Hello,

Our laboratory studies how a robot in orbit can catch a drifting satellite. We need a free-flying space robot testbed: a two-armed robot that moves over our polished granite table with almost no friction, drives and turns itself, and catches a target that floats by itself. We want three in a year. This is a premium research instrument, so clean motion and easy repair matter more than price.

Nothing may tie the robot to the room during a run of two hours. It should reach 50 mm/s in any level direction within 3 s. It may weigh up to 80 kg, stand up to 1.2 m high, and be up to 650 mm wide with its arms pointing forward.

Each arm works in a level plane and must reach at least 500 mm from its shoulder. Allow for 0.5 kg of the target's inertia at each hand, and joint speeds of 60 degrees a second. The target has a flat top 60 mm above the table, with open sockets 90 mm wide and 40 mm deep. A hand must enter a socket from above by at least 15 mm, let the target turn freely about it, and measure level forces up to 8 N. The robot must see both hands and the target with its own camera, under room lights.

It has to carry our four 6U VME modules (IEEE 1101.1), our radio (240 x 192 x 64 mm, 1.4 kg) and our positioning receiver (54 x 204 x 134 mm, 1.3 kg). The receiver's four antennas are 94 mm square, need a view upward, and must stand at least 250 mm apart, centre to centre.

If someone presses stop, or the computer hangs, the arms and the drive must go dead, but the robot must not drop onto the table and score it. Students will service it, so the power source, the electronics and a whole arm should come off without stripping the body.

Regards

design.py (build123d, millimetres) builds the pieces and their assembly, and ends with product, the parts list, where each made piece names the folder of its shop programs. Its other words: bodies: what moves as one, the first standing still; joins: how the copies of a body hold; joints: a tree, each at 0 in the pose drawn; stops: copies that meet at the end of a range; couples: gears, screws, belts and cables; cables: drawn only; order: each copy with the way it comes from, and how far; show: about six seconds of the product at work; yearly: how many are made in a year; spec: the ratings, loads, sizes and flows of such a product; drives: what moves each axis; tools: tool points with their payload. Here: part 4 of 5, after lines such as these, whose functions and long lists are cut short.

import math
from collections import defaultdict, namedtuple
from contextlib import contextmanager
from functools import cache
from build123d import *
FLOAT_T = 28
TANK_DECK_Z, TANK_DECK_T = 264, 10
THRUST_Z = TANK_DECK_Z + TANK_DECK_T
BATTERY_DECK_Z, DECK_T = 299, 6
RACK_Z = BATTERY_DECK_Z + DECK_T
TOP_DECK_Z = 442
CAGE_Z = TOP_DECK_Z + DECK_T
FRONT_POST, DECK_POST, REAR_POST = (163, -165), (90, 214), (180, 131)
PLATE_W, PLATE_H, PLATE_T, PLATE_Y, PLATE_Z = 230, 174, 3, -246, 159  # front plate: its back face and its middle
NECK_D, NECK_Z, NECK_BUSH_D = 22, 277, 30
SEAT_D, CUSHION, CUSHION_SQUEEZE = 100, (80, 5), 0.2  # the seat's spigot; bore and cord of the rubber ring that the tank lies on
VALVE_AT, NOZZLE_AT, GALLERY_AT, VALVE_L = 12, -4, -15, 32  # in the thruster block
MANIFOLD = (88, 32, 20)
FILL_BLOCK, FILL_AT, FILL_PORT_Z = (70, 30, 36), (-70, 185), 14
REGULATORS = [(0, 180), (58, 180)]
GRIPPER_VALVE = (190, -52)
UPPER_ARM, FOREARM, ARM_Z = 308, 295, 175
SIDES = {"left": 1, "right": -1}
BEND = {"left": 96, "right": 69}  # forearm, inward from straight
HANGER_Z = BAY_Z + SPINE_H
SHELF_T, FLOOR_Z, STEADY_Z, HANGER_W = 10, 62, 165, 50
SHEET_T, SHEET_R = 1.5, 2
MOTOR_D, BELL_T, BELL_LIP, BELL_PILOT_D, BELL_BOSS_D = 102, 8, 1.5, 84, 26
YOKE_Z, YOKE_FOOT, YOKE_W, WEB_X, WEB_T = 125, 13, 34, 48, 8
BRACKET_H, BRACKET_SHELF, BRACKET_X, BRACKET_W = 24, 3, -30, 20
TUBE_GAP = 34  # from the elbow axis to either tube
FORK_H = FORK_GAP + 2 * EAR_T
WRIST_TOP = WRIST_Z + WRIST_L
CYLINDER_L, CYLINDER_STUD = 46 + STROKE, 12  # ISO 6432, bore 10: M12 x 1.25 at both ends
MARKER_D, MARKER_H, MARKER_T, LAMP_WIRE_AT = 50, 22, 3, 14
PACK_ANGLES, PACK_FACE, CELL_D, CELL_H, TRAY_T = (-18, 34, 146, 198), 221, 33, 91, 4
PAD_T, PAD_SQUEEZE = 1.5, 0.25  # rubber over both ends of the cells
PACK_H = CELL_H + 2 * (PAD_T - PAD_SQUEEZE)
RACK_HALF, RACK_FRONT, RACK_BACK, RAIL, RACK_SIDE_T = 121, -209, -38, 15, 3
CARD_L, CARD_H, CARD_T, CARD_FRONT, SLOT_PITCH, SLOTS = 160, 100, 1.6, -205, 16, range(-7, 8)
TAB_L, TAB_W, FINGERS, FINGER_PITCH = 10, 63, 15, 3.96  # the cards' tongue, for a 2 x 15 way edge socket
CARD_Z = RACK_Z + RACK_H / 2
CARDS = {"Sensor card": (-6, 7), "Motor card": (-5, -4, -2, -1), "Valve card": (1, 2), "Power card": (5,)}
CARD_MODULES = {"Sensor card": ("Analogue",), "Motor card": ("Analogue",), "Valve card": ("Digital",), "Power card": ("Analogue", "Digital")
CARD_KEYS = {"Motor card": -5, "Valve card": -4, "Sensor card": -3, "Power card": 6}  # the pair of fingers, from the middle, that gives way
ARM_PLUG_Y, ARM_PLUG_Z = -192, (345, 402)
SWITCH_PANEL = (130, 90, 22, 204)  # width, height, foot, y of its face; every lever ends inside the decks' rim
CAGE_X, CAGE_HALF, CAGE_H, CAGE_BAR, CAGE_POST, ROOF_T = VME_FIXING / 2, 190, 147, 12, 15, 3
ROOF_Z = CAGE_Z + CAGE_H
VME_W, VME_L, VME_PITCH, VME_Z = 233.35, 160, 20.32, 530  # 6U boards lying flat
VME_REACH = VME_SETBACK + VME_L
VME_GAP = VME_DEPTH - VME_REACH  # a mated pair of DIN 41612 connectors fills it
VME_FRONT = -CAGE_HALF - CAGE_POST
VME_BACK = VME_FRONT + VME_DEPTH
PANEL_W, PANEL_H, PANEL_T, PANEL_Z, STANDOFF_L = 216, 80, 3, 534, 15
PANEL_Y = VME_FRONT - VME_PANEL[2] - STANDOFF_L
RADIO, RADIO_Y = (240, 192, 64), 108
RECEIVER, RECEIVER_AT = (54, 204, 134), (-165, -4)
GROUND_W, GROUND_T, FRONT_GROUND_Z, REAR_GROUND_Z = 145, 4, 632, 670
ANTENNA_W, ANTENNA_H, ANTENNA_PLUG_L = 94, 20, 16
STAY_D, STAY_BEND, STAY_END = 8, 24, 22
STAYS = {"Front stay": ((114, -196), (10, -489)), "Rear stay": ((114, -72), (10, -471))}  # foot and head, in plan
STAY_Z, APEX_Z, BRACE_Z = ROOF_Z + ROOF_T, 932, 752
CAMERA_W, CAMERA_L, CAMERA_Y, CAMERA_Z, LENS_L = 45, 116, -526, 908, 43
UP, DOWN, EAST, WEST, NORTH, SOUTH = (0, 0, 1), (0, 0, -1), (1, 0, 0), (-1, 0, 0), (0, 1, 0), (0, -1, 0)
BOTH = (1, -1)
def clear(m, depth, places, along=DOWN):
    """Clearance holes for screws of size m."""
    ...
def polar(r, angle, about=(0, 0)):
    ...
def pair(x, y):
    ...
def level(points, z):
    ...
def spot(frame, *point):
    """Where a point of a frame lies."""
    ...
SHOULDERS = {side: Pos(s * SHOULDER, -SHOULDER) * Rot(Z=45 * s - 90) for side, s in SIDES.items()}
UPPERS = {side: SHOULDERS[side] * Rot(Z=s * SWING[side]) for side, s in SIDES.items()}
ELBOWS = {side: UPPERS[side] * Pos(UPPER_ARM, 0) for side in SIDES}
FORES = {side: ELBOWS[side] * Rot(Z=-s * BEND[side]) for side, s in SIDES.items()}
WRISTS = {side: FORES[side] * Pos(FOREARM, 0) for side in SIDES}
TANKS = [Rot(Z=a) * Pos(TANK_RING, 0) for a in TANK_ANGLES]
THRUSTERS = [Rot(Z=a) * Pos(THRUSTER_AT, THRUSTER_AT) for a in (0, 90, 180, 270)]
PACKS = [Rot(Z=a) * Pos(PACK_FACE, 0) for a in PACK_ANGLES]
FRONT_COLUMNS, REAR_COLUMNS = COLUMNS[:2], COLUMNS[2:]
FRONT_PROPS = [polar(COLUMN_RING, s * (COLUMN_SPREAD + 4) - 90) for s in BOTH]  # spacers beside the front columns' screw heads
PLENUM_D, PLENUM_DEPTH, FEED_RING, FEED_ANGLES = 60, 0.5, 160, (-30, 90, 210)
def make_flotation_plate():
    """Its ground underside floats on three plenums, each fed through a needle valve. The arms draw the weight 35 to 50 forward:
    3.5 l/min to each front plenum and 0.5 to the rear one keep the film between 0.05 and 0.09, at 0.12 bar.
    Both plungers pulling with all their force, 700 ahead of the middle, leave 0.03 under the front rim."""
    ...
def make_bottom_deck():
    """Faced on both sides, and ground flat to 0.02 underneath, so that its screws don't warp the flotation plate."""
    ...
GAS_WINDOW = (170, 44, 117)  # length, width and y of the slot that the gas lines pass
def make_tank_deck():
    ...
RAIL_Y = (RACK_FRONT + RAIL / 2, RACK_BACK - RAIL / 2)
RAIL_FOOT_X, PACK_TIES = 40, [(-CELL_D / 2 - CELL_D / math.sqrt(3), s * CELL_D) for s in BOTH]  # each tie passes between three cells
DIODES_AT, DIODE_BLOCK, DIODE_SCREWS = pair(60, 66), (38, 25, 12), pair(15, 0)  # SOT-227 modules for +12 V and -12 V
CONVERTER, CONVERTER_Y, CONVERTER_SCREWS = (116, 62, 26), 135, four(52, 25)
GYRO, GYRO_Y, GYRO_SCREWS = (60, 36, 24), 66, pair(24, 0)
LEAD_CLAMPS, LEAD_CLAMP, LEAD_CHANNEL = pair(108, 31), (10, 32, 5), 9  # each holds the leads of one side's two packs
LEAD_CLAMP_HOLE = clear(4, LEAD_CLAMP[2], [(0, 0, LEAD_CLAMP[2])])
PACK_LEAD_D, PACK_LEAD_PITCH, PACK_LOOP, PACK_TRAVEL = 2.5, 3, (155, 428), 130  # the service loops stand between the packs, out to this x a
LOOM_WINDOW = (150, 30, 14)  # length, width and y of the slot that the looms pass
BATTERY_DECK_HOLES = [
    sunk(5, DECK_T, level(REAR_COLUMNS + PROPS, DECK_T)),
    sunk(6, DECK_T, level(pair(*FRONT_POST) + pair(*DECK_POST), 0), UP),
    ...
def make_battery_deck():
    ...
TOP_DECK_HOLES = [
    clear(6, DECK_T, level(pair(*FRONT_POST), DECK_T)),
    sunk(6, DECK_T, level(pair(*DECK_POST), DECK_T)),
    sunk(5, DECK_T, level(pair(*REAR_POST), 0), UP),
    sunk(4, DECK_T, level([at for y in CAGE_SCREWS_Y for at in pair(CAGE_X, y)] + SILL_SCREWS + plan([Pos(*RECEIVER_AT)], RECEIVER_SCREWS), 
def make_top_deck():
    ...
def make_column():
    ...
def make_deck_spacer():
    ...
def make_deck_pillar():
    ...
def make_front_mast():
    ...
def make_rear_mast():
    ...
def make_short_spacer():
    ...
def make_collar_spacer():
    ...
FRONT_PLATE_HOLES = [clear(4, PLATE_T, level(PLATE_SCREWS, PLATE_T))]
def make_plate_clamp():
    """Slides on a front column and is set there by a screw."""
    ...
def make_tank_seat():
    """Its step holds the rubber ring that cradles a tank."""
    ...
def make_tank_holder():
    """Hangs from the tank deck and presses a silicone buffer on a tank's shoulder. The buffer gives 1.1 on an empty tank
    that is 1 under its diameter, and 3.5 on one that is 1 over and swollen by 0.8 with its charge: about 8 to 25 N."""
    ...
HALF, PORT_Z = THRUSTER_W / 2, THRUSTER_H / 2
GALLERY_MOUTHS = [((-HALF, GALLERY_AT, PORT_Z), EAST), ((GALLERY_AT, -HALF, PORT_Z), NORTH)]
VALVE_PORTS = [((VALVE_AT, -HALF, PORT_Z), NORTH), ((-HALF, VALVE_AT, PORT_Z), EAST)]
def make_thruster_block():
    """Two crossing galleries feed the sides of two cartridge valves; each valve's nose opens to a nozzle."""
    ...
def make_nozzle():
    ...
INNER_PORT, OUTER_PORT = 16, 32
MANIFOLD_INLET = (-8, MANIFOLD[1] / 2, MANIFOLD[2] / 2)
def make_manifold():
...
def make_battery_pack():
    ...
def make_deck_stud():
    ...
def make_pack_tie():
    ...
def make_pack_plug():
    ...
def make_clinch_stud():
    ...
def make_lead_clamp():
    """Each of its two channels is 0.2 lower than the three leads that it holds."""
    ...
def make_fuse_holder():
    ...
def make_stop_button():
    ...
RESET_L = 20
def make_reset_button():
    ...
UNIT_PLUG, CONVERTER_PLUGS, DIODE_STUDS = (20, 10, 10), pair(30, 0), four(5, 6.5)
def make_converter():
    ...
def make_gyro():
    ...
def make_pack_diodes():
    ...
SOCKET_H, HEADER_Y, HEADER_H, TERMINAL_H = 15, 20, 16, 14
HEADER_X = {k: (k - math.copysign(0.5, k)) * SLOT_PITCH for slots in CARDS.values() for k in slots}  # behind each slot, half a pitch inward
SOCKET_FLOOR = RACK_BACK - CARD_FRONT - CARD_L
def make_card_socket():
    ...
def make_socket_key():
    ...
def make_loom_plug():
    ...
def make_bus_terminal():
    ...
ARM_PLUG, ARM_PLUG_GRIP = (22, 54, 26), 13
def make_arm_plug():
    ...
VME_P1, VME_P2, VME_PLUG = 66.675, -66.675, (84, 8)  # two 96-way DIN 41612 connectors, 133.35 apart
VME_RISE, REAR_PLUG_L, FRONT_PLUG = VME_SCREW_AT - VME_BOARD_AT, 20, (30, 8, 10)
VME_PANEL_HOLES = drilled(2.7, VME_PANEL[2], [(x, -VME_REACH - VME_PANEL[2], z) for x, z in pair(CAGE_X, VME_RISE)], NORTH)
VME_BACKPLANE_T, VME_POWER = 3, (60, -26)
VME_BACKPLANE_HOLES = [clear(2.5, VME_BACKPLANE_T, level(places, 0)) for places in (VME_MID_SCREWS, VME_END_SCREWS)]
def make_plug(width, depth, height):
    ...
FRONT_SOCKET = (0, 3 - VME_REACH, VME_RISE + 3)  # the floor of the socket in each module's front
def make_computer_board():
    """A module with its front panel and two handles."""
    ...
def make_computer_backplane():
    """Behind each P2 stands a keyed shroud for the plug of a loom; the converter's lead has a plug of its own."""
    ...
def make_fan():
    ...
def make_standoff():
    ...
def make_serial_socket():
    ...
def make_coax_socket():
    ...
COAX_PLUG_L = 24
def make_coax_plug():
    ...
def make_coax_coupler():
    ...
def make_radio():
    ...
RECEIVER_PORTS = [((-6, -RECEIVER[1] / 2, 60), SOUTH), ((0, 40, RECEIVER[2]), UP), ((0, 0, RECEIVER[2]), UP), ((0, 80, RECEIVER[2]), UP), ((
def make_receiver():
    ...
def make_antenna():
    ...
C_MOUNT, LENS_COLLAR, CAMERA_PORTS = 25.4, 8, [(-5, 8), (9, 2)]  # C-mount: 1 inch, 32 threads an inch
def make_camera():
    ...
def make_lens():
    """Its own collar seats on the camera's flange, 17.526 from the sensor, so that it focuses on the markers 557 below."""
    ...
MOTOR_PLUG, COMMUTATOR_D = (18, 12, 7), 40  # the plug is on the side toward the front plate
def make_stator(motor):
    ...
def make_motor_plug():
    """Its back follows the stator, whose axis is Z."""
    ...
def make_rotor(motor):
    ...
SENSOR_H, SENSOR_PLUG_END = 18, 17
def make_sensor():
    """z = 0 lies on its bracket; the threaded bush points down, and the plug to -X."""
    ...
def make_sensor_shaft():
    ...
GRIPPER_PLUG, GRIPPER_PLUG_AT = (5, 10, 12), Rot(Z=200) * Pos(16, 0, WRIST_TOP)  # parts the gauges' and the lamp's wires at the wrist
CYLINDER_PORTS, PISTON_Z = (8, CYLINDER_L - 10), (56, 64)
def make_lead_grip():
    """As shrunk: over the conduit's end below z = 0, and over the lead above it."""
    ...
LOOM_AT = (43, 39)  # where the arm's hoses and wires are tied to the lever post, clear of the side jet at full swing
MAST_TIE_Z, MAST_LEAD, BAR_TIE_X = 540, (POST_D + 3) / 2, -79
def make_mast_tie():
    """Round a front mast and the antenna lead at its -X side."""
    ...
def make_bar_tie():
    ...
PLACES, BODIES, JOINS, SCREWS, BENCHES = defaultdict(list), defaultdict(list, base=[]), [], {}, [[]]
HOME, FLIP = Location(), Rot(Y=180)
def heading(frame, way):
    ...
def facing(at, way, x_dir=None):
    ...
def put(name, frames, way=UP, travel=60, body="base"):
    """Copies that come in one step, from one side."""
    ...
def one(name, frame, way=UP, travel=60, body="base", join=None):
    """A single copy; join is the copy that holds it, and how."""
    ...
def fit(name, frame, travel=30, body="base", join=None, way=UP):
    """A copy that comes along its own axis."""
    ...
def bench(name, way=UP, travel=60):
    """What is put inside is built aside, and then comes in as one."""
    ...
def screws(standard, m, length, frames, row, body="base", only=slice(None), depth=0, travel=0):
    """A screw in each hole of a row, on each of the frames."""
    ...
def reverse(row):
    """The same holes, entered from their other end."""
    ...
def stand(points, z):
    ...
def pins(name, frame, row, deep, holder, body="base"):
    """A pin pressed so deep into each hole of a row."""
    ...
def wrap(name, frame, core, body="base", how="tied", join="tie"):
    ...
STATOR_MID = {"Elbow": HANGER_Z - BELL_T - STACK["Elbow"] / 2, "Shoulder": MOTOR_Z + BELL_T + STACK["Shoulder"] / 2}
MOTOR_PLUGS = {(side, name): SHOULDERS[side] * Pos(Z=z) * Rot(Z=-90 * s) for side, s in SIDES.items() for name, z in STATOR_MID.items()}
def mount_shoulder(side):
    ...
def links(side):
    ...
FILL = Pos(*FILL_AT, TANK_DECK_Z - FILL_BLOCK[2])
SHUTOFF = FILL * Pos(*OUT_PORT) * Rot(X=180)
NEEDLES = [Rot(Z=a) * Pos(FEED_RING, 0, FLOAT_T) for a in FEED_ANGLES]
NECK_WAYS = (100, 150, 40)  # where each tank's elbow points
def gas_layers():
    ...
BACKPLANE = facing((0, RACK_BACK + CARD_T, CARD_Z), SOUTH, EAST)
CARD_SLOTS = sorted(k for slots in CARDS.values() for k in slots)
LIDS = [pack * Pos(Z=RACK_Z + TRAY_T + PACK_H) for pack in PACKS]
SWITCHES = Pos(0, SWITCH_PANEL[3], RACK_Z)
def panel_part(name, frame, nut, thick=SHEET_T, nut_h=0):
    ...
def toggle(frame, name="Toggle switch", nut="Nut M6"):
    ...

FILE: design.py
def rack():
    for s, x in ((-1, -RACK_HALF - RACK_SIDE_T), (1, RACK_HALF)):
        if s > 0:
            for up in BOTH:
                turned = Pos(Z=CARD_Z) * Rot(Y=90 - 90 * up)
                with bench(f"card guide {up:+}", EAST, 20):
                    guide = turned * Pos(0, sum(RAIL_Y) / 2, RAIL / 2 - RAIL_RISE)
                    one("Card guide", guide)
                    put("Rack rail", [turned * Pos(0, y, -RAIL_RISE) for y in RAIL_Y], (0, 0, -up), 10)
                    screws("ISO10642", 3, 12, guide, CARD_GUIDE_HOLES[0])
        one("Rack side", facing((x, 0, CARD_Z), EAST, NORTH), EAST, 10)
    for s, x in ((-1, -RACK_HALF - RACK_SIDE_T), (1, RACK_HALF)):
        screws("ISO7380", 4, 12, facing((x, 0, CARD_Z), EAST, NORTH), RACK_SIDE_HOLES[0] if s > 0 else reverse(RACK_SIDE_HOLES[0]))
        plugs = [facing((s * (RACK_HALF + RACK_SIDE_T), ARM_PLUG_Y, z), (s, 0, 0), NORTH) for z in ARM_PLUG_Z]
        put("Arm plug", plugs, (s, 0, 0), 15)
        screws("ISO4762", 3, 16, plugs, clear(3, ARM_PLUG_GRIP, [(0, y, ARM_PLUG_GRIP) for y in ARM_PLUG_SCREWS]))
    sockets = {}
    with bench("backplane", NORTH, 30):
        board = one("Backplane", BACKPLANE)
        for k in CARD_SLOTS:
            sockets[k] = fit("Card socket", BACKPLANE * Pos(k * SLOT_PITCH, 0, CARD_T), 20, join=(board, "solder"))
            fit("Loom plug", BACKPLANE * Pos(HEADER_X[k], HEADER_Y) * FLIP, 20, join=(board, "solder"))
        for name, slots in CARDS.items():
            for k in slots:
                fit("Socket key", BACKPLANE * Pos(k * SLOT_PITCH, CARD_KEYS[name] * FINGER_PITCH, CARD_T + SOCKET_FLOOR), 20, join=(sockets[k], "glue"))
        for at in TERMINALS:
            fit("Bus terminal", BACKPLANE * Pos(*at) * FLIP, 20, join=(board, "solder"))
    screws("ISO7380", 3, 8, BACKPLANE, reverse(BACKPLANE_HOLES[0]))
    for name, slots in CARDS.items():
        for k in slots:
            one(name, facing((k * SLOT_PITCH + CARD_T / 2, CARD_FRONT, CARD_Z), WEST, NORTH), SOUTH, 180, join=(sockets[k], "press"))  # the socket's spring contacts grip its fingers, and it pulls out by hand


def battery_layer():
    deck = Pos(Z=BATTERY_DECK_Z)
    with bench("battery deck", UP, 55):
        pins("Dowel 4x8", deck, BATTERY_DECK_HOLES[4], 8.5 - TRAY_T, one("Battery deck", deck))
        put("Deck stud", stand(FRONT_PROPS, RACK_Z - 0.5), DOWN, 15)
        with bench("rack", UP, 20):
            rack()
        screws("ISO10642", 4, 16, deck, BATTERY_DECK_HOLES[2])
        put("Deck pillar", stand(pair(*FRONT_POST) + pair(*DECK_POST), RACK_Z), UP, 150)
        screws("ISO10642", 6, 16, deck, BATTERY_DECK_HOLES[1])
        for name, places, holes in (("Converter", [(0, CONVERTER_Y)], CONVERTER_SCREWS), ("Gyro", [(0, GYRO_Y)], GYRO_SCREWS), ("Pack diodes", DIODES_AT, DIODE_SCREWS)):
            put(name, stand(places, RACK_Z), UP, 150)
            screws("ISO4762", 4, 8, stand(places, RACK_Z), clear(4, 3, level(holes, 3)))
        put("Lead clamp", stand(LEAD_CLAMPS, RACK_Z), UP, 150)
        screws("ISO4762", 4, 12, stand(LEAD_CLAMPS, RACK_Z), LEAD_CLAMP_HOLE)
        with bench("switch panel", UP, 150):
            one("Switch panel", SWITCHES)
            stop, socket, drive, reset, main = (SWITCHES * facing((x, 0, z), NORTH, EAST) for x, z in (STOP_AT, SOCKET_AT, DRIVE_SWITCH_AT, RESET_AT, MAIN_SWITCH_AT))
            panel_part("Stop button", stop, "Nut M16", nut_h=8)
            panel_part("Charging socket", socket, "Nut M16", nut_h=8)
            panel_part("Reset button", reset, "Nut M12", nut_h=6)
            toggle(drive)
            toggle(main, "Main switch", "Nut M12")
        screws("ISO4762", 4, 8, SWITCHES, SWITCH_PANEL_HOLES[0], travel=150)
    screws("ISO10642", 5, 50, deck, BATTERY_DECK_HOLES[0], only=slice(len(REAR_COLUMNS)))
    screws("ISO10642", 5, 40, deck, BATTERY_DECK_HOLES[0], only=slice(len(REAR_COLUMNS), None))
    put("Nut M5", [frame * FLIP for frame in stand(FRONT_PROPS, TANK_DECK_Z)], DOWN, 15)


def batteries():
    for k, (pack, lid) in enumerate(zip(PACKS, LIDS)):
        tray = pack * Pos(Z=RACK_Z)
        with bench(f"battery {k + 1}", heading(pack, EAST), PACK_TRAVEL):
            one("Battery tray", tray)
            for name, z in (("Pack pad", PAD_T / 2 - PACK_H), ("Battery pack", -PACK_H / 2), ("Pack pad", -PAD_T / 2)):
                one(name, lid * Pos(Z=z) * Rot(X=180 * (k // 2)), UP, 10)
            put("Tie sleeve", [tray * frame for frame in stand(PACK_TIES, TRAY_T)], UP, PACK_H + 5)
            with bench(f"battery lid {k + 1}", UP, 20):
                sheet = one("Battery lid", lid)
                for frame in stand(LID_STUDS, 0):
                    one("Clinch stud", lid * frame, DOWN, 10, join=(sheet, "press"))
                toggle(lid * facing((0, KNOB_Y, KNOB_Z), EAST))
                panel_part("Fuse holder", lid * facing((0, -KNOB_Y, KNOB_Z), EAST), "Nut M12", nut_h=6)
                one("Pack plug", lid * Pos(PACK_PLUG_X, 0, SHEET_T), UP, 50)
                put("Nut M3", [lid * frame for frame in stand(LID_STUDS, SHEET_T + PACK_PLUG_FLANGE[2])], UP, 50)
            put("Pack tie", [tray * frame for frame in stand(PACK_TIES, PACK_TIE_L)], UP, PACK_TIE_L + 5)
            put("Nut M4", [lid * frame for frame in stand(PACK_TIES, SHEET_T)], UP, 50)
        screws("ISO7380", 4, 10, tray, BATTERY_TRAY_HOLES[1])


PANEL = facing((0, PANEL_Y, PANEL_Z), SOUTH, EAST)
VME_BACKPLANE = facing((0, VME_BACK, VME_Z), SOUTH, EAST)
MODULES = {f"{kind} board": Pos(0, VME_FRONT + VME_REACH, VME_Z + z) for kind, z in zip(("Digital", "Analogue", "Vision", "Processor"), VME_LEVELS)}
REAR_PLUGS = {kind: MODULES[f"{kind} board"] * facing((VME_P2, VME_GAP + VME_BACKPLANE_T, VME_RISE), NORTH, EAST) for kind in ("Digital", "Analogue", "Processor")}
FRONT_PLUGS = {kind: MODULES[f"{kind} board"] * facing(FRONT_SOCKET, SOUTH, EAST) for kind in ("Vision", "Processor")}
CAGE_BACK = facing((0, CAGE_END + SHEET_T, CAGE_MID), SOUTH, EAST)
CAMERA = Pos(0, CAMERA_Y, CAMERA_Z)
GROUNDS = [Pos(s * x, y, z) * Rot(Z=45 - 45 * s) for (x, y), z in ((FRONT_GROUND, FRONT_GROUND_Z), (REAR_GROUND, REAR_GROUND_Z)) for s in BOTH]
COUPLER_Y = 121  # three spare antenna couplers hang on their leads beside the receiver
COUPLERS = [facing((x, COUPLER_Y, z), (dx, 0, dz)) for x, z, dx, dz in ((-212, 514, -1, 1), (-234, 555, -1, -2), (-241, 498, -0.1, -1))]


def cage_post(s, end):
    post = Pos(s * CAGE_X, end * LINTEL_Y, CAGE_MID) * Rot(Z=90 - 90 * end)
    one("Cage post", post, (0, -end, 0), 40)
    screws("ISO10642", 4, 25, post, CAGE_POST_HOLES[0])


def cage_side(s):
    wall = facing((s * (CAGE_OUT + SHEET_T / 2) - SHEET_T / 2, 0, CAGE_MID), EAST, NORTH)
    if s < 0:
        one("Cage wall", wall)
        fit("Grommet", wall * Pos(*COAX_HOLE[:2]), 10)
    else:
        one("Fan wall", wall)
        fit("Fan", wall * Pos(*SIDE_FAN, -FAN_T), 10, way=DOWN)
        screws("ISO7380", 4, 10, wall, FAN_WALL_HOLES[-1])
    put("Cage rail", [Pos(s * CAGE_X, 0, CAGE_MID + k * CAGE_RISE) for k in BOTH], (-s, 0, 0), 10)
    one("Computer guide", facing((s * CAGE_OUT, 0, VME_Z), (-s, 0, 0), NORTH), (-s, 0, 0), 25)
    for row, m in zip(CAGE_WALL_HOLES, (3, 4)):
        screws("ISO7380", m, 10, wall, row if s > 0 else reverse(row))
    cage_post(s, 1)


def boom():
    roof = Pos(Z=ROOF_Z)
    one("Roof", roof)
    one("Lintel", Pos(0, LINTEL_Y, ROOF_Z - LINTEL_H / 2), DOWN, 10)
    screws("ISO10642", 4, 10, roof, ROOF_HOLES[0], only=slice(6, None))
    screws("ISO7380", 4, 10, roof, ROOF_HOLES[2])
    one("Radio", Pos(0, RADIO_Y, STAY_Z), UP, 10)
    screws("ISO4762", 4, 10, roof, ROOF_HOLES[1], only=slice(4, None))
    for name, (foot, head) in STAYS.items():
        turn_by = [math.degrees(math.atan2(head[1] - foot[1], s * (head[0] - foot[0]))) for s in BOTH]
        put(name, [Pos(s * foot[0], foot[1], STAY_Z) * Rot(Z=a) for s, a in zip(BOTH, turn_by)], UP, 10)
    screws("ISO4762", 4, 10, roof, ROOF_HOLES[1], only=slice(4))
    bracket = Pos(0, CAMERA_BACK, APEX_Z)
    one("Camera bracket", bracket, UP, 10)
    screws("ISO4762", 4, 12, bracket, CAMERA_BRACKET_HOLES[0])
    fit("Brace", BRACE * Pos(Z=STAY_D / 2), 10)
    for saddle in SADDLES:
        at = BRACE * saddle * Pos(Z=STAY_D / 2 - 0.5 - SADDLE_SIZE[2])
        fit("Saddle", at, 12, way=DOWN)
        screws("ISO4762", 3, 16, at, SADDLE_HOLES[0])
    with bench("camera", SOUTH, 30):
        camera = one("Camera", CAMERA)
        one("Lens", CAMERA, DOWN, 15)
        disc = one("Filter disc", CAMERA * Pos(Z=-LENS_L), DOWN, 15)
        one("Filter", CAMERA * Pos(Z=-LENS_L - 7), DOWN, 15, join=(disc, "glue"))
        for x, y in CAMERA_PORTS:
            one("Coax plug", CAMERA * Pos(x, y, CAMERA_L), UP, 15, join=(camera, "press"))  # a bayonet
    fit("Camera screw", bracket * facing(CAMERA_BRACKET_HOLES[1].places[0], NORTH), 25)


def computer_layer():
    deck = Pos(Z=TOP_DECK_Z)
    with bench("top deck", UP, 30):
        one("Top deck", deck)
        for s in BOTH:
            with bench(f"cage side {s:+}", UP, 20):
                cage_side(s)
        one("Sill", facing((0, SILL_BACK, CAGE_Z), SOUTH, EAST), SOUTH, 60)
        one("Receiver", Pos(*RECEIVER_AT, CAGE_Z), UP, 160)
        screws("ISO10642", 4, 14, deck, TOP_DECK_HOLES[3])
        put("Rear mast", stand(pair(*REAR_POST), CAGE_Z), UP, 160)
        screws("ISO10642", 5, 16, deck, TOP_DECK_HOLES[2])
        stiffener = VME_BACKPLANE * Pos(Z=-VME_BACKPLANE_T - STIFFENER[2])
        with bench("computer backplane", NORTH, 260):
            one("Stiffener", stiffener)
            bus = fit("Computer backplane", VME_BACKPLANE)
            screws("ISO4762", 2.5, 8, VME_BACKPLANE, VME_BACKPLANE_HOLES[0])
        screws("ISO4762", 2.5, 20, stiffener, STIFFENER_HOLES[0], travel=260)
        for frame in REAR_PLUGS.values():
            fit("Computer plug", frame, 20, join=(bus, "press"))  # held by its spring contacts
        for s in BOTH:
            cage_post(s, -1)
        for name, frame in MODULES.items():
            one(name, frame, SOUTH, 220)
        screws("ISO4762", 2.5, 8, list(MODULES.values())[:-1], VME_PANEL_HOLES)
        put("Standoff", [PANEL * Pos(x, y, -STANDOFF_L) for x, y in pair(CAGE_X, PANEL_TAB_Z)], SOUTH, 20)
        for kind, frame in FRONT_PLUGS.items():
            fit("Panel plug", frame, 20, join=(f"{kind} board-1", "press"))  # held by its spring contacts
    screws("ISO10642", 6, 16, deck, TOP_DECK_HOLES[1])
    with bench("cage back", NORTH, 50):
        one("Cage back", CAGE_BACK)
        fit("Fan", CAGE_BACK * Pos(Z=SHEET_T), 10)
        screws("ISO7380", 4, 10, CAGE_BACK, reverse(CAGE_BACK_HOLES[1]))
    screws("ISO7380", 4, 10, CAGE_BACK, reverse(CAGE_BACK_HOLES[0]))
    with bench("computer panel", SOUTH, 40):
        panel = one("Computer panel", PANEL)
        for at in pair(*SERIAL_AT):
            fit("Serial socket", PANEL * Pos(*at, PANEL_T), 15)
        screws("ISO7380", 3, 4, PANEL * Pos(Z=1), COMPUTER_PANEL_HOLES[3])
        for at in pair(*BNC_AT):
            panel_part("Coax socket", PANEL * Pos(*at, PANEL_T), "Nut M10", PANEL_T, 5)
        for at in LAMPS:
            fit("Panel lamp", PANEL * Pos(*at, -1), 12, join=(panel, "glue"), way=DOWN)
        fit("Coax plug", PANEL * Pos(*BNC_AT, PANEL_T + 4), 15, join=("Coax socket-1", "press"))  # a bayonet
    screws("ISO4762", 2.5, 8, PANEL, COMPUTER_PANEL_HOLES[0])
    with bench("boom", UP, 100):
        boom()
    screws("ISO10642", 4, 14, Pos(Z=ROOF_Z), ROOF_HOLES[0], only=slice(6))
    masts = put("Front mast", stand(pair(*FRONT_POST), CAGE_Z), UP, 250)
    wrap("Mast tie", Pos(-FRONT_POST[0], FRONT_POST[1], MAST_TIE_Z), masts[1])
    for k, ground in enumerate(GROUNDS):
        one("Ground plate", ground, UP, 60)
        screws("ISO10642", 5, 14, ground, GROUND_PLATE_HOLES[0], only=slice(k // 2, k // 2 + 1))
        one("Antenna", ground * Pos(Z=GROUND_T), UP, 40)
        screws("ISO4762", 3, 20, ground, clear(3, 1, level(ANTENNA_SCREWS, GROUND_T + ANTENNA_H - 3.5)))
    bar = Pos(0, FRONT_GROUND[1] - GROUND_CORNER, FRONT_GROUND_Z + GROUND_T)
    crossbar = one("Crossbar", bar, EAST, 450)
    screws("ISO4762", 3, 8, bar, CROSSBAR_HOLES[0])
    wrap("Bar tie", bar * Pos(BAR_TIE_X, 0), crossbar)
    for frame in COUPLERS:
        one("Coax coupler", frame, WEST, 90)


gas_layers()
battery_layer()
batteries()
computer_layer()
for hand in SIDES:
    mount_shoulder(hand)
    links(hand)
FRONT = facing((0, PLATE_Y, PLATE_Z), SOUTH, EAST)
one("Front plate", FRONT, SOUTH, 80)
screws("ISO7380", 4, 10, FRONT, FRONT_PLATE_HOLES[0])


# ================================================================ Gas lines and cables
def lead(d, finish, *corners):
    """A cable along corners (x, y, z) or (x, y, z, body); each corner is rounded as widely as its two legs allow, but over no more than 7 d of each.
    At a corner (x, y, z, body, next body, reach) it passes over a joint, and is free for that reach to either side."""
    points, bodies = [Vector(c[:3]) for c in corners], [c[3] if len(c) > 3 else "base" for c in corners]
    ways = [(b - a).normalized() for a, b in zip(points, points[1:])]
    room = [(b - a).length / (1 if k in (0, len(ways) - 1) else 2) for k, (a, b) in enumerate(zip(points, points[1:]))]
    through = [(bodies[0], points[0], ways[0])]
    for k in range(1, len(ways)):
        beyond, reach = corners[k][4:] or (bodies[k], min(room[k - 1], room[k], 7 * d))
        through += [(bodies[k], points[k] - ways[k - 1] * reach, ways[k - 1]), (beyond, points[k] + ways[k] * reach, ways[k])]
    through.append((bodies[-1], points[-1], ways[-1]))
    kept = [stop for stop, after in zip(through, through[1:] + [None]) if not after or (after[1] - stop[1]).length > 0.5]
    return {"d": d, "finish": finish, "through": [[body, [round(v, 2) for v in at], [round(v, 4) for v in way]] for body, at, way in kept]}


STEEL, HOSE, BLACK, GREY, PALE = "stainless steel", "#b9bcc0 plastic", "black rubber", "#77797c plastic", "#d9d9d6 plastic"
HOSE_Z, WIRE_Z, PLUG_FACE = THRUST_Z + PORT_Z, THRUST_Z + 19, RACK_BACK + CARD_T + HEADER_H
BARB_Y, WINDOW_Y, REGULATOR_Z = MANIFOLD[1] / 2 + BARB_L, GAS_WINDOW[2], TANK_DECK_Z + REGULATOR_PORT_Z


def gas_lines():
    lines, union_y, elbow_z, low = [], FILL_AT[1] - FILL_BLOCK[1] / 2 - UNION_L, NECK_Z + 7, THRUST_Z + 2.5  # the steel tubes lie on the deck, under the hoses
    ways_round = ([(-8, -84), (-58, -40), (-62, 70)], [(66, 84), (40, 74), (-40, 74)], [(-78, 96)])
    for tank, angle, between, (x, _, z) in zip(TANKS, NECK_WAYS, ways_round, (TANK_PORTS[1], TANK_PORTS[2], TANK_PORTS[0])):
        port_x, z, neck = FILL_AT[0] + x, FILL.position.Z + z, tuple(tank.position)[:2]
        x = max(port_x, 6 - GAS_WINDOW[0] / 2)
        lines.append(lead(3.2, STEEL, *[(*polar(r, angle, neck), elbow_z) for r in (16, 23)], *level(between, low), (x, WINDOW_Y + 5, low), (x, WINDOW_Y + 5, z), (port_x, union_y - 8, z), (port_x, union_y, z)))
    (high_out, high_in), (low_out, low_in) = [[(x + dx, y + dy, REGULATOR_Z) for dx, dy in REGULATOR_PORTS] for x, y in REGULATORS]
    outlet = spot(SHUTOFF, 0, 24, 22)
    lines.append(lead(3.2, STEEL, outlet, (outlet[0], 146, outlet[2]), (high_in[0], 128, outlet[2]), (high_in[0], 128, REGULATOR_Z), high_in))
    for d, mouth, aside, x, y in ((8, high_out, 0, MANIFOLD_INLET[0], MANIFOLD[1] / 2 + INLET_L), (6, low_in, -9, INNER_PORT, BARB_Y)):
        lines.append(lead(d, HOSE, mouth, (mouth[0], 136, REGULATOR_Z), (mouth[0] + aside, 100, HOSE_Z), (x, 60, HOSE_Z), (x, y, HOSE_Z)))
    lines.append(lead(4, HOSE, low_out, (low_out[0], 132, REGULATOR_Z), (14, 142, 188), (0, 128, 150), (0, 128, 80), (0, 0, 80), (0, 0, FLOAT_T + SPLITTER_H)))
    lines += [lead(4, HOSE, spot(needle, SPUR_L - FEED_RING, 0, SPUR_Z), spot(needle, -SPUR_L, 0, SPUR_Z)) for needle in NEEDLES]
    for k, (frame, x, s) in enumerate(zip(THRUSTERS, (OUTER_PORT, -OUTER_PORT, -INNER_PORT, INNER_PORT), (1, 1, -1, -1))):
        at, way = GALLERY_MOUTHS[k % 2]
        tip, before = (spot(frame, *(Vector(at) - Vector(way) * far + Vector(0, 0, THRUST_Z))) for far in (BARB_L, 46))
        lines.append(lead(6, HOSE, (x, s * BARB_Y, HOSE_Z), (x, s * 62, HOSE_Z), before, tip))
    for s in BOTH:
        x, y = s * GRIPPER_VALVE[0], GRIPPER_VALVE[1] + 47
        lines.append(lead(6, HOSE, (s * OUTER_PORT, -MANIFOLD[1] / 2 - REDUCER_L, HOSE_Z), (s * OUTER_PORT, -70, HOSE_Z), (s * 78, -70, HOSE_Z), (s * 140, 22, HOSE_Z), (x, 22, THRUST_Z + 9), (x, y, THRUST_Z + 9)))
    return lines


def from_slot(k, rise=0):
    """Out of the loom plug behind a card."""
    return [(HEADER_X[k], y, CARD_Z + HEADER_Y + rise) for y in (PLUG_FACE, LOOM_WINDOW[2])]


def from_bus(s, k):
    return [(s * TERMINALS[0][0] + k * TERMINAL_PITCH, y, CARD_Z + TERMINALS[0][1]) for y in (RACK_BACK + CARD_T + TERMINAL_H - 2, 0)]


def from_module(kind, x):
    """Out of the plug behind a module of the computer."""
    return [spot(REAR_PLUGS[kind], x, 0, REAR_PLUG_L + far) for far in (0, 32)]

def from_power(x):
    return [spot(VME_BACKPLANE, VME_POWER[0] + x, VME_POWER[1], -VME_BACKPLANE_T - REAR_PLUG_L - far) for far in (0, 32)]


def body_wiring():
    wires = []
    for k, frame in enumerate(THRUSTERS):
        s = 1 if frame.position.X > 0 else -1
        for j, (at, way) in enumerate(VALVE_PORTS):
            tip, before = (spot(frame, *(Vector(at) - Vector(way) * far + Vector(0, 0, z))) for far, z in ((VALVE_L, THRUST_Z), (VALVE_L + 18, WIRE_Z - PORT_Z)))
            x = s * (54 + 4 * j + 8 * (k // 2))
            wires.append(lead(2, GREY, *from_slot(CARDS["Valve card"][s > 0], 4 * j - 2 * k), (x, LOOM_WINDOW[2], 350), (x, LOOM_WINDOW[2], WIRE_Z), (s * 76, before[1] / 2, WIRE_Z), before, tip))
    for s in BOTH:
        x, y = s * (GRIPPER_VALVE[0] - 7.5), GRIPPER_VALVE[1] + 28
        wires.append(lead(2, GREY, *from_slot(CARDS["Valve card"][s > 0], 7), (s * 50, LOOM_WINDOW[2], 350), (s * 50, LOOM_WINDOW[2], WIRE_Z), (x - s * 40, y, WIRE_Z), (x - s * 15, y, HOSE_Z), (x, y, HOSE_Z)))
        for slots, z in zip(((-1, -2), (7,)) if s > 0 else ((-4, -5), (-6,)), ARM_PLUG_Z):  # motor looms to the lower arm plug, sensor looms to the upper
            for j, k in enumerate(slots):
                side, high = s * (RACK_HALF + 7), z - 12 - 8 * j
                wires.append(lead(4, GREY, *from_slot(k, 10), (side, LOOM_WINDOW[2], high), (side, -50, high), (side, ARM_PLUG_Y + ARM_PLUG[0] / 2, high)))
    return wires


def power_wiring():
    wires, stud_z = [], RACK_Z + DIODE_BLOCK[2] + 3
    (lead_x, _), cells = PACK_LEADS[0], PAD_SQUEEZE - PAD_T
    plug_top, plug_back, socket_z = SHEET_T + PACK_PLUG[2], PACK_PLUG_X - PACK_PLUG[0] / 2, RACK_Z + SOCKET_AT[1]
    (diodes_x, diodes_y), (stud_x, stud_y) = DIODES_AT[0], DIODE_STUDS[0]
    for lid, s, k in zip(LIDS, (1, 1, -1, -1), (-1, 1, 1, -1)):
        wires.append(lead(1.8, BLACK, spot(lid, lead_x, -KNOB_Y, cells), spot(lid, lead_x, -KNOB_Y, KNOB_Z), spot(lid, -28, -KNOB_Y, KNOB_Z)))
        wires.append(lead(1.8, BLACK, spot(lid, -22, 5 - KNOB_Y, KNOB_Z), spot(lid, -32, KNOB_Y - 14, KNOB_Z), spot(lid, -32, KNOB_Y, KNOB_Z), spot(lid, -18, KNOB_Y, KNOB_Z)))
        for d, y, start in ((1.8, -3, [(-18, KNOB_Y, KNOB_Z + 3), (-40, KNOB_Y + 3, KNOB_Z + 8)]), (2.5, 3, [(lead_x, KNOB_Y, cells), (lead_x, KNOB_Y, KNOB_Z + 4)])):  # live; return and thermistor
            wires.append(lead(d, BLACK, *[spot(lid, *at) for at in (*start, (PACK_PLUG_X - y, y, 23 - y), (PACK_PLUG_X - y, y, plug_top))]))
        to_diode = [(s * (diodes_x + stud_x), diodes_y + k * stud_y, z) for z in (360, stud_z)]
        to_ground = [(s * TERMINALS[0][0] + 2 * k * TERMINAL_PITCH, 22, 352), *from_bus(s, 2 * k)[::-1]]
        to_charger = [(SOCKET_AT[0] + 2 * s, y, socket_z + 2 * k) for y in (140, SWITCH_PANEL[3] - CHARGE_SOCKET_L)]
        (clamp_x, clamp_y), (loop_x, loop_z), low = LEAD_CLAMPS[0], PACK_LOOP, RACK_Z + PACK_LEAD_D / 2 - 0.1
        for j, end in zip((0, -1, 1), (to_diode, to_ground, to_charger)):  # the loop between plug and clamp lets the pack come right out before its plug is drawn
            aside = j * PACK_LEAD_PITCH
            y = clamp_y + k * LEAD_CHANNEL + aside
            loop = [(clamp_x + (16 if k < 0 else -12) + k * aside, y, loop_z), (loop_x, y, loop_z), (loop_x, y, low), (clamp_x, y, low), (clamp_x - 18, y, low), (clamp_x - 18, y, end[0][2])]
            wires.append(lead(PACK_LEAD_D, BLACK, *[spot(lid, plug_back - far, s * k * -aside, 6) for far in (0, 22 if k < 0 else 56)], *[(s * x, y, z) for x, y, z in loop], *end))
    switch_y, switch_z = SWITCH_PANEL[3] - SHEET_T - MAIN_SWITCH[2], RACK_Z + MAIN_SWITCH_AT[1]
    for s in BOTH:
        x, pole_x = s * (diodes_x - stud_x), MAIN_SWITCH_AT[0] + 5 * s
        wires += [
            lead(2, BLACK, *[(x, diodes_y + k * stud_y, stud_z + rise) for k, rise in ((-1, 0), (-1, 8), (1, 8), (1, 0))]),
            lead(3, BLACK, *[(x, diodes_y + stud_y, z) for z in (stud_z, 352)], *[(pole_x, y, switch_z + 10) for y in (switch_y - 16, switch_y)]),
            lead(3, BLACK, *[(pole_x, y, switch_z) for y in (switch_y, switch_y - 14)], (82 - 3 * s, 140, switch_z), (82 - 3 * s, 40, switch_z), *from_bus(1, -s)[::-1])]
    for (x, z), deep, rise in ((STOP_AT, 34, -4), (DRIVE_SWITCH_AT, 18, 0), (RESET_AT, RESET_L, -8)):
        wires.append(lead(3, BLACK, *from_slot(*CARDS["Power card"], rise), (x, 110, RACK_Z + z), (x, SWITCH_PANEL[3] - deep, RACK_Z + z)))
    top, (out_x, in_x) = RACK_Z + CONVERTER[2] + UNIT_PLUG[2], (x for x, _ in CONVERTER_PLUGS)
    fan_x, fan_z = CAGE_OUT - FAN_T / 2, VME_Z - FAN_W / 2
    return wires + [
        *[lead(2.5, BLACK, *from_bus(-1, k), (in_x - 12 + 6 * k, 60, 360), *[(in_x - 3 + 6 * k, CONVERTER_Y, z) for z in (360, top)]) for k in (0, 1)],
        lead(5, BLACK, *from_power(-5), *[(out_x, CONVERTER_Y, z) for z in (385, top)]),
        lead(2, BLACK, *from_power(5), (70, 150, CAGE_MID), *[(x, CAGE_END - FAN_T / 2, CAGE_MID) for x in (70, FAN_W / 2)]),
        lead(2, BLACK, *from_power(10), (100, 10, fan_z - 16), *[(fan_x, SIDE_FAN[0], z) for z in (fan_z - 16, fan_z)])]


def computer_wiring():
    wires = [lead(3, GREY, *from_module("Analogue", 37), *[(0, GYRO_Y, z) for z in (430, RACK_Z + GYRO[2] + UNIT_PLUG[2])]),
             lead(5, GREY, *from_module("Processor", 20), *[(-20, RADIO_Y, z) for z in (VME_Z + 30, STAY_Z)]),
             lead(1.6, PALE, *[(ROOF_SCREW[0], y, STAY_Z + 0.9) for y in (ROOF_SCREW[1] + 3.5, RADIO_Y - RADIO[1] / 2)]),  # earth
             lead(1.6, PALE, (-CAGE_OUT - SHEET_T - 1, VME_SCREWS_Y[0], VME_Z - 3.5), (-159, -185, 501), (-CAGE_OUT - 4, VME_FRONT - 2, CAGE_Z + 10), (-CAGE_X, VME_FRONT - 0.8, CAGE_MID - CAGE_RISE))]  # bonds the wall to the frame
    for name, slots in CARDS.items():
        for k in slots:
            for j, kind in enumerate(CARD_MODULES[name]):
                face, bend = from_module(kind, 4.5 * (k - j))
                wires.append(lead(3, GREY, face, bend, (*bend[:2], 430), *from_slot(k, 7 + 4 * j)[::-1]))
    for kind, parts in (("Processor", [(at, 5) for at in LAMPS] + [(at, 8 - PANEL_T) for at in pair(*SERIAL_AT)]), ("Vision", [(at, 10 - PANEL_T) for at in pair(*BNC_AT)])):
        _, y, plug_z = spot(FRONT_PLUGS[kind], 0, 0, FRONT_PLUG[2] - 2)
        for (x, z), deep in parts:  # with slack, so that the panel lifts off before its two plugs are drawn
            s, low = math.copysign(1, x), PANEL_Z - PANEL_H / 2 + 4
            wires.append(lead(1.4, GREY, spot(PANEL, x, z, -deep), (x, y, PANEL_Z + z), (s * 70, y, low + 20), (s * 70, y, low), (s * 35, y, low), (s * 35, y, plug_z), (s * FRONT_PLUG[0] / 2, y, plug_z)))
    coax_z, receiver_x = CAGE_MID + COAX_HOLE[1], RECEIVER_AT[0]
    ports = [tuple(Vector(*RECEIVER_AT, CAGE_Z) + Vector(at) + Vector(way) * 10) for at, way in RECEIVER_PORTS]
    feeds = [spot(ground, 0, 0, GROUND_T - ANTENNA_PLUG_L) for ground in GROUNDS]
    drop = [(x, y, z - 16) for x, y, z in feeds]
    wires += [
        lead(5, GREY, *from_module("Processor", -20), (-90, COAX_HOLE[0], coax_z), (receiver_x + 4, COAX_HOLE[0], coax_z), (receiver_x + 4, RECEIVER_AT[1] + RECEIVER[1] / 2, coax_z)),
        lead(3, PALE, feeds[1], (-210, -140, 588), *[(-FRONT_POST[0] - MAST_LEAD, FRONT_POST[1], z) for z in (2 * MAST_TIE_Z - ports[0][2], ports[0][2])], ports[0]),
        lead(3, PALE, feeds[0], drop[0], (150, -20, 604), (-110, -20, 604), (-135, -4, 620), (*ports[2][:2], 620), ports[2]),
        lead(3, PALE, feeds[2], drop[2], (140, 214, 625), (-135, 214, 625), (-150, 60, 622), (*ports[1][:2], 614), ports[1]),
        lead(3, PALE, feeds[3], drop[3], (*ports[3][:2], 625), ports[3]),
        lead(3, GREY, ports[4], (ports[4][0], COUPLER_Y, ports[4][2]), spot(COUPLERS[0], 0, 0, -18)),
        lead(3, GREY, spot(COUPLERS[0], 0, 0, 18), spot(COUPLERS[0], 0, 0, 30), (-196, COUPLER_Y, 572), spot(COUPLERS[1], 0, 0, -42), spot(COUPLERS[1], 0, 0, -18)),
        lead(3, GREY, spot(COUPLERS[1], 0, 0, 18), (-245, COUPLER_Y, 530), spot(COUPLERS[2], 0, 0, -18))]
    for k, ((x, y), end) in enumerate(zip(CAMERA_PORTS, (spot(PANEL, *SERIAL_AT, PANEL_T + 6), spot(PANEL, *BNC_AT, PANEL_T + 4 + COAX_PLUG_L)))):
        y, top, beside = CAMERA_Y + y, CAMERA_Z + CAMERA_L + COAX_PLUG_L, 26 + 5 * k
        wires.append(lead(4.5, BLACK, (x, y, top), (x, y, top + 32 - 6 * k), (x / 2, -470, top + 32 - 6 * k), (x / 2, -452, 990), (beside - 12, -452, 925), (beside + 30, -395, 830), (beside + 66, -325, 760), (beside + 90, -232, 640),
                          (beside + 110, -250, 575), (beside + 84, -280, 545), (end[0], -280, end[2]), end))
    return wires


ELBOW_LOOP = 23  # hoses and wires pass the outside of the elbow this far from its axis, and so have slack for its whole range


def arm_wiring(side):
    """Five lines pass over the shoulder close to its axis, where its swing takes little slack, are tied to the lever post, and run on inside the tubes."""
    s, at, upper, fore, wrist = SIDES[side], SHOULDERS[side], UPPERS[side], FORES[side], WRISTS[side]
    link, forearm, plunger = f"{side} upper arm", f"{side} forearm", f"{side} plunger"
    plug_x, plug_y = s * (RACK_HALF + 14), ARM_PLUG_Y - ARM_PLUG[0] / 2
    wires = []
    for k, (name, z) in enumerate(STATOR_MID.items()):
        start = ARM_PLUG_Z[0] - 8 + 12 * k
        wires.append(lead(4, GREY, (plug_x, plug_y, start), (plug_x, plug_y - 16 - 5 * k, start), (s * (112 - 7 * k), -228, 296), (s * (112 - 7 * k), -228, z + 14), *[spot(MOTOR_PLUGS[side, name], MOTOR_D / 2 + MOTOR_PLUG[2] + far, 0, 0) for far in (18, 0)]))
    sensor_plug = [spot(at, 0, -s * (SENSOR_PLUG_END + far), HANGER_Z + SHELF_T + BRACKET_H + SENSOR_H / 2) for far in (22, 0)]
    wires.append(lead(2.5, GREY, (plug_x, plug_y, ARM_PLUG_Z[1] - 12), (plug_x, plug_y - 14, ARM_PLUG_Z[1] - 12), (s * 155, -217, 345), *sensor_plug))
    cylinder = wrist * Pos(Z=WRIST_TOP) * Rot(Z=-25)
    exit_x, entry_x, rise_x = WEB_X + UPPER_TUBE_L - HOSE_EXIT, TUBE_GAP + HOSE_EXIT, TUBE_GAP + FOREARM_TUBE_L - HOSE_EXIT
    for name, d, finish, (dy, dz) in (("down", 3, HOSE, (1.6, 0)), ("up", 3, HOSE, (-1.6, 0)), ("gauge", 2, GREY, (0, 2.2)), ("sensor", 2, GREY, (0, -2.2)), ("lamp", 1.2, GREY, (2, 2.2))):
        def on(frame, body, x, y, z):
            return (*spot(frame, x + dz, y + dy, z + dz), body)

        if d == 3:
            x = s * GRIPPER_VALVE[0] + 2.5 * dy
            way = [(x, GRIPPER_VALVE[1] - 29, THRUST_Z + 9), (x, -92, THRUST_Z + 9), (s * 175 + 1.2 * dy, -120, WIRE_Z + 3), (*spot(at, -6 - s * dy, s * 30 + dy)[:2], WIRE_Z + 3), spot(at, -10 - s * dy, s * 16 + dy, 326 + dy)]  # over the jet
        else:
            z = ARM_PLUG_Z[1] + 2 * dz + dy
            way = [(plug_x, plug_y, z), (plug_x, plug_y - 12, z), (s * 172, -198, 362 + dz), spot(at, -6, s * 10 + dy, 332 + dz)]
        way += [on(upper, link, 16, s * 10, 324), on(upper, link, LOOM_AT[0], s * LOOM_AT[1], 298), on(upper, link, LOOM_AT[0], s * LOOM_AT[1], 190), on(upper, link, 26, s * 28, 183), on(upper, link, 26, 0, ARM_Z), on(upper, link, 70, 0, ARM_Z),
                on(upper, link, exit_x - 26, 0, ARM_Z), on(upper, link, exit_x, 0, ARM_Z)]
        if name == "sensor":
            foot = ARM_Z - FORK_H / 2 - BRACKET_H - SENSOR_H / 2
            way += [(*spot(ELBOWS[side], x, 0, foot), link) for x in (exit_x + dz - UPPER_ARM, -SENSOR_PLUG_END)]
        else:
            wide = ELBOW_LOOP + s * dy
            corner = wide * math.tan(math.radians(BEND[side] / 2))
            way += [on(upper, link, exit_x, 0, 144), on(ELBOWS[side], link, -36, s * ELBOW_LOOP, 144), (*spot(ELBOWS[side], corner, s * wide, 144 + dz), link, forearm, corner + 6), on(fore, forearm, 36, s * ELBOW_LOOP, 144),
                    on(fore, forearm, entry_x, 0, 144), on(fore, forearm, entry_x, 0, ARM_Z), on(fore, forearm, entry_x + 26, 0, ARM_Z),
                    on(fore, forearm, rise_x - 26, 0, ARM_Z), on(fore, forearm, rise_x, 0, ARM_Z), on(fore, forearm, rise_x, 0, WRIST_TOP + CYLINDER_PORTS[0])]
            way += [(*point, forearm) for point in {
                "up": [spot(cylinder, -x, 0, CYLINDER_PORTS[0]) for x in (25, 14)],
                "down": [spot(cylinder, -x, 0, z) for x, z in ((26, 22), (26, CYLINDER_PORTS[1]), (14, CYLINDER_PORTS[1]))],
            }.get(name, [spot(wrist * GRIPPER_PLUG_AT, GRIPPER_PLUG[0] / 2, -dy, CYLINDER_PORTS[0])])]
        wires.append(lead(d, finish, *way))
    lamp = [(*spot(wrist * GRIPPER_PLUG_AT, 0, -2, z), forearm) for z in (GRIPPER_PLUG[2], 48)]
    lamp += [(*spot(wrist, x, y, WRIST_TOP + CYLINDER_L + z), forearm) for x, y, z in ((-LAMP_WIRE_AT, -4, -2), (-LAMP_WIRE_AT, 0, 6), (-LAMP_WIRE_AT, 0, MARKER_H - 4), (-LAMP_WIRE_AT, 0, MARKER_H + 6), (-3.5, 0, MARKER_H + 3))]
    return [*wires, lead(1.2, GREY, *lamp), *gauge_wiring(side)]


GAUGE_LOOP, GAUGE_LOOP_Z = (-22, -20), CONDUIT_TOP + GRIP_L + 16  # where the loop's free leg hangs, and its crown: it rolls at R12


def gauge_wiring(side):
    """A six-core flexible lead from the plug through the conduit to the pad; from there, slack enamelled wires through the guard's slot to the gauges."""
    wrist, forearm, plunger = WRISTS[side], f"{side} forearm", f"{side} plunger"
    pad_r, pad_top = BEAM_GUARD_D / 2 + TERMINAL_PAD[0], TERMINAL_PAD_Z + TERMINAL_PAD[1]
    fixed = [spot(wrist * GRIPPER_PLUG_AT, 0, 2, GRIPPER_PLUG[2] + z) for z in (0, 6)] + [spot(wrist, *GAUGE_LOOP, GAUGE_LOOP_Z - 26)]
    moving = [(*GAUGE_LOOP, GAUGE_LOOP_Z), (*GAUGE_HOLE, GAUGE_LOOP_Z), (*GAUGE_HOLE, pad_top + 3), (0, -pad_r - 0.3, pad_top - 5)]
    fine = [(NECK_SIZE[0] / 2 + 0.3, 0, WIRE_SLOT_Z), (pad_r + 1, 0, WIRE_SLOT_Z), (*polar(pad_r + 1, -15), pad_top), (*polar(pad_r, -28), pad_top - 3)]
    return [lead(GAUGE_LEAD_D, GREY, *[(*at, forearm) for at in fixed[:2]], (*fixed[2], plunger), *[(*spot(wrist, *at), plunger) for at in moving]),
            lead(0.4, "copper", *[(*spot(wrist * GUARD_TURN, *at), plunger) for at in fine])]


# ================================================================ Assembly
def copies(piece, name):
    return [frame * piece for frame in PLACES[name]]


if __name__ == "__main__":
    assembly = Compound(children=[
        *copies(make_flotation_plate(), "Flotation plate"),  # Flotation plate
        *copies(make_splitter(), "Splitter"),  # Splitter
        *copies(make_bottom_deck(), "Bottom deck"),  # Bottom deck
        *copies(make_column(), "Column"),  # Column
        *copies(make_plate_clamp(), "Plate clamp"),  # Plate clamp
        *copies(make_cleat(), "Cleat"),  # Cleat
        *copies(make_spine(), "Spine"),  # Spine
        *copies(make_dowel(4, 16), "Dowel 4x16"),  # Dowel 4x16
        *copies(make_floor_plate(), "Floor plate"),  # Floor plate
        *copies(make_bearing_bell(), "Bearing bell"),  # Bearing bell
        *copies(make_bearing("6900", "outer"), "Bearing 6900 outer"),  # Bearing 6900 outer
        *copies(make_bearing("6900", "inner"), "Bearing 6900 inner"),  # Bearing 6900 inner
        *copies(make_shoulder_shaft(), "Shoulder shaft"),  # Shoulder shaft
        *copies(make_key(), "Key"),  # Key
        *copies(make_rotor("Shoulder"), "Shoulder rotor"),  # Shoulder rotor
        *copies(make_stator("Shoulder"), "Shoulder stator"),  # Shoulder stator
        *copies(make_open_bell(), "Open bell"),  # Open bell
        *copies(make_nose_bell(), "Nose bell"),  # Nose bell
        *copies(make_motor_plug(), "Motor plug"),  # Motor plug
        *copies(make_collar_spacer(), "Collar spacer"),  # Collar spacer
        *copies(make_collar(), "Collar"),  # Collar
        *copies(make_yoke(), "Yoke"),  # Yoke
        *copies(make_tube_plug(), "Tube plug"),  # Tube plug
        *copies(make_ring(1.8, 3, 8, 0.3), "Spring pin 3x8"),  # Spring pin 3x8
        *copies(make_shaft_sleeve(), "Shaft sleeve"),  # Shaft sleeve
        *copies(make_steady(), "Steady"),  # Steady
        *copies(make_wave_washer(), "Wave washer"),  # Wave washer
        *copies(make_bumper(), "Bumper"),  # Bumper
        *copies(make_ring(5.3, 13, 1.5), "Shaft washer"),  # Shaft washer
        *copies(make_left_wing(), "Left wing"),  # Left wing
        *copies(make_lever_post(), "Lever post"),  # Lever post
        *copies(make_drive_pulley(), "Drive pulley"),  # Drive pulley
        *copies(make_hanger(), "Hanger"),  # Hanger
        *copies(make_elbow_shaft(), "Elbow shaft"),  # Elbow shaft
        *copies(make_rotor("Elbow"), "Elbow rotor"),  # Elbow rotor
        *copies(make_stator("Elbow"), "Elbow stator"),  # Elbow stator
        *copies(make_sensor_lever(), "Sensor lever"),  # Sensor lever
        *copies(make_sensor_bracket(), "Sensor bracket"),  # Sensor bracket
        *copies(make_sensor(), "Angle sensor"),  # Angle sensor
        *copies(make_sensor_shaft(), "Angle sensor shaft"),  # Angle sensor shaft
        *copies(make_nut(10, 16, 5), "Nut M10"),  # Nut M10
        *copies(make_guard(), "Guard"),  # Guard
        *copies(make_right_wing(), "Right wing"),  # Right wing
        *copies(make_needle_valve(), "Needle valve"),  # Needle valve
        *copies(make_tank_seat(), "Tank seat"),  # Tank seat
        *copies(make_tank(), "Tank"),  # Tank
        *copies(make_tank_deck(), "Tank deck"),  # Tank deck
        *copies(make_bush(NECK_BUSH_D, TANK_DECK_T, NECK_D - 0.6, 36, 2), "Neck bush"),  # Neck bush
        *copies(make_tank_holder(), "Tank holder"),  # Tank holder
        *copies(make_tank_buffer(), "Tank buffer"),  # Tank buffer
        *copies(make_o_ring(*CUSHION), "Seat cushion"),  # Seat cushion
        *copies(make_fill_block(), "Fill block"),  # Fill block
        *copies(make_union(), "Union"),  # Union
        *copies(make_burst_disc(), "Burst disc"),  # Burst disc
        *copies(make_fill_valve(), "Fill valve"),  # Fill valve
        *copies(make_shutoff_valve(), "Shut-off valve"),  # Shut-off valve
        *copies(make_regulator(), "Regulator"),  # Regulator
        *copies(make_thruster_block(), "Thruster block"),  # Thruster block
        *copies(make_thruster_valve(), "Thruster valve"),  # Thruster valve
        *copies(make_o_ring(*FACE_RING), "Face ring"),  # Face ring
        *copies(make_o_ring(*NOSE_RING), "Nose ring"),  # Nose ring
        *copies(make_nozzle(), "Nozzle"),  # Nozzle
        *copies(make_barb(), "Barb"),  # Barb
        *copies(make_small_plug(), "Small plug"),  # Small plug
        *copies(make_manifold(), "Manifold"),  # Manifold
        *copies(make_relief_valve(), "Relief valve"),  # Relief valve
        *copies(make_large_plug(), "Large plug"),  # Large plug
        *copies(make_inlet_barb(), "Inlet barb"),  # Inlet barb
        *copies(make_gripper_regulator(), "Gripper regulator"),  # Gripper regulator
        *copies(make_gripper_valve(), "Gripper valve"),  # Gripper valve
        *copies(make_tank_elbow(), "Tank elbow"),  # Tank elbow
        *copies(make_deck_spacer(), "Deck spacer"),  # Deck spacer
        *copies(make_battery_deck(), "Battery deck"),  # Battery deck
        *copies(make_dowel(4, 8), "Dowel 4x8"),  # Dowel 4x8
        *copies(make_rack_side(), "Rack side"),  # Rack side
        *copies(make_card_guide(), "Card guide"),  # Card guide
        *copies(make_rack_rail(), "Rack rail"),  # Rack rail
        *copies(make_arm_plug(), "Arm plug"),  # Arm plug
        *copies(make_backplane(), "Backplane"),  # Backplane
        *copies(make_card_socket(), "Card socket"),  # Card socket
        *copies(make_socket_key(), "Socket key"),  # Socket key
        *copies(make_loom_plug(), "Loom plug"),  # Loom plug
        *copies(make_bus_terminal(), "Bus terminal"),  # Bus terminal
        *copies(make_sensor_card(), "Sensor card"),  # Sensor card
        *copies(make_motor_card(), "Motor card"),  # Motor card
        *copies(make_valve_card(), "Valve card"),  # Valve card
        *copies(make_power_card(), "Power card"),  # Power card
        *copies(make_deck_pillar(), "Deck pillar"),  # Deck pillar
        *copies(make_converter(), "Converter"),  # Converter
        *copies(make_gyro(), "Gyro"),  # Gyro
        *copies(make_pack_diodes(), "Pack diodes"),  # Pack diodes
        *copies(make_switch_panel(), "Switch panel"),  # Switch panel
        *copies(make_stop_button(), "Stop button"),  # Stop button
        *copies(make_reset_button(), "Reset button"),  # Reset button
        *copies(make_nut(16, 24, 8), "Nut M16"),  # Nut M16
        *copies(make_charging_socket(), "Charging socket"),  # Charging socket
        *copies(make_main_switch(), "Main switch"),  # Main switch
        *copies(make_nut(12, 18, 6), "Nut M12"),  # Nut M12
        *copies(make_toggle(), "Toggle switch"),  # Toggle switch
        *copies(make_nut(6, 10, 3), "Nut M6"),  # Nut M6
        *copies(make_battery_tray(), "Battery tray"),  # Battery tray
        *copies(make_battery_pack(), "Battery pack"),  # Battery pack
        *copies(make_pack_pad(), "Pack pad"),  # Pack pad
        *copies(make_ring(*TIE_SLEEVE, PACK_H), "Tie sleeve"),  # Tie sleeve
        *copies(make_battery_lid(), "Battery lid"),  # Battery lid
        *copies(make_fuse_holder(), "Fuse holder"),  # Fuse holder
        *copies(make_pack_plug(), "Pack plug"),  # Pack plug
        *copies(make_clinch_stud(), "Clinch stud"),  # Clinch stud
        *copies(make_nut(3, 5.5, 2.4), "Nut M3"),  # Nut M3
        *copies(make_lead_clamp(), "Lead clamp"),  # Lead clamp
        *copies(make_pack_tie(), "Pack tie"),  # Pack tie
        *copies(make_deck_stud(), "Deck stud"),  # Deck stud
        *copies(make_nut(4, 7, 3.2), "Nut M4"),  # Nut M4
        *copies(make_top_deck(), "Top deck"),  # Top deck
        *copies(make_cage_wall(), "Cage wall"),  # Cage wall
        *copies(make_fan_wall(), "Fan wall"),  # Fan wall
        *copies(make_cage_rail(), "Cage rail"),  # Cage rail
        *copies(make_computer_guide(), "Computer guide"),  # Computer guide
        *copies(make_cage_post(), "Cage post"),  # Cage post
        *copies(make_grommet(), "Grommet"),  # Grommet
        *copies(make_sill(), "Sill"),  # Sill
        *copies(make_receiver(), "Receiver"),  # Receiver
        *copies(make_rear_mast(), "Rear mast"),  # Rear mast
        *copies(make_computer_backplane(), "Computer backplane"),  # Computer backplane
        *copies(make_stiffener(), "Stiffener"),  # Stiffener
        *copies(make_computer_board(), "Digital board"),  # Digital board
        *copies(make_computer_board(), "Analogue board"),  # Analogue board
        *copies(make_computer_board(), "Vision board"),  # Vision board
        *copies(make_computer_board(), "Processor board"),  # Processor board
        *copies(make_plug(*VME_PLUG, REAR_PLUG_L), "Computer plug"),  # Computer plug
        *copies(make_plug(*FRONT_PLUG), "Panel plug"),  # Panel plug
        *copies(make_standoff(), "Standoff"),  # Standoff
        *copies(make_cage_back(), "Cage back"),  # Cage back
        *copies(make_fan(), "Fan"),  # Fan
        *copies(make_short_spacer(), "Short spacer"),  # Short spacer
        *copies(make_computer_panel(), "Computer panel"),  # Computer panel
        *copies(make_serial_socket(), "Serial socket"),  # Serial socket
        *copies(make_coax_socket(), "Coax socket"),  # Coax socket
        *copies(make_lamp(), "Panel lamp"),  # Panel lamp
        *copies(make_coax_plug(), "Coax plug"),  # Coax plug
        *copies(make_roof(), "Roof"),  # Roof
        *copies(make_lintel(), "Lintel"),  # Lintel
        *copies(make_radio(), "Radio"),  # Radio
        *copies(make_front_stay(), "Front stay"),  # Front stay
        *copies(make_rear_stay(), "Rear stay"),  # Rear stay
        *copies(make_camera_bracket(), "Camera bracket"),  # Camera bracket

        *copies(make_brace(), "Brace"),  # Brace
        *copies(make_saddle(), "Saddle"),  # Saddle
        *copies(make_camera(), "Camera"),  # Camera
        *copies(make_lens(), "Lens"),  # Lens
        *copies(make_filter_disc(), "Filter disc"),  # Filter disc
        *copies(make_dowel(FILTER_D, 2), "Filter"),  # Filter
        *copies(make_screw("ISO4762", 6.35, 12.7), "Camera screw"),  # Camera screw
        *copies(make_front_mast(), "Front mast"),  # Front mast
        *copies(make_ground_plate(), "Ground plate"),  # Ground plate
        *copies(make_antenna(), "Antenna"),  # Antenna
        *copies(make_crossbar(), "Crossbar"),  # Crossbar
        *copies(make_mast_tie(), "Mast tie"),  # Mast tie
        *copies(make_bar_tie(), "Bar tie"),  # Bar tie
        *copies(make_coax_coupler(), "Coax coupler"),  # Coax coupler
        *copies(make_upper_tube(), "Upper tube"),  # Upper tube
        *copies(make_fork(), "Fork"),  # Fork
        *copies(make_left_knuckle(), "Left knuckle"),  # Left knuckle
        *copies(make_elbow_pin(), "Elbow pin"),  # Elbow pin
        *copies(make_elbow_pulley(), "Elbow pulley"),  # Elbow pulley
        *copies(make_tail_plate(), "Tail plate"),  # Tail plate
        *copies(make_nut(8, 13, 6.8), "Nut M8"),  # Nut M8
        *copies(make_ring(SENSOR_SHAFT, 12, 11, 0.5), "Coupling"),  # Coupling
        *copies(make_bush(EXIT_D, 5, 9, 15, 1), "Hose bush"),  # Hose bush
        *copies(make_forearm_tube(), "Forearm tube"),  # Forearm tube
        *copies(make_wrist(), "Wrist"),  # Wrist
        *copies(make_wrist_cap(), "Wrist cap"),  # Wrist cap
        *copies(make_conduit(), "Conduit"),  # Conduit
        *copies(make_lead_grip(), "Lead grip"),  # Lead grip
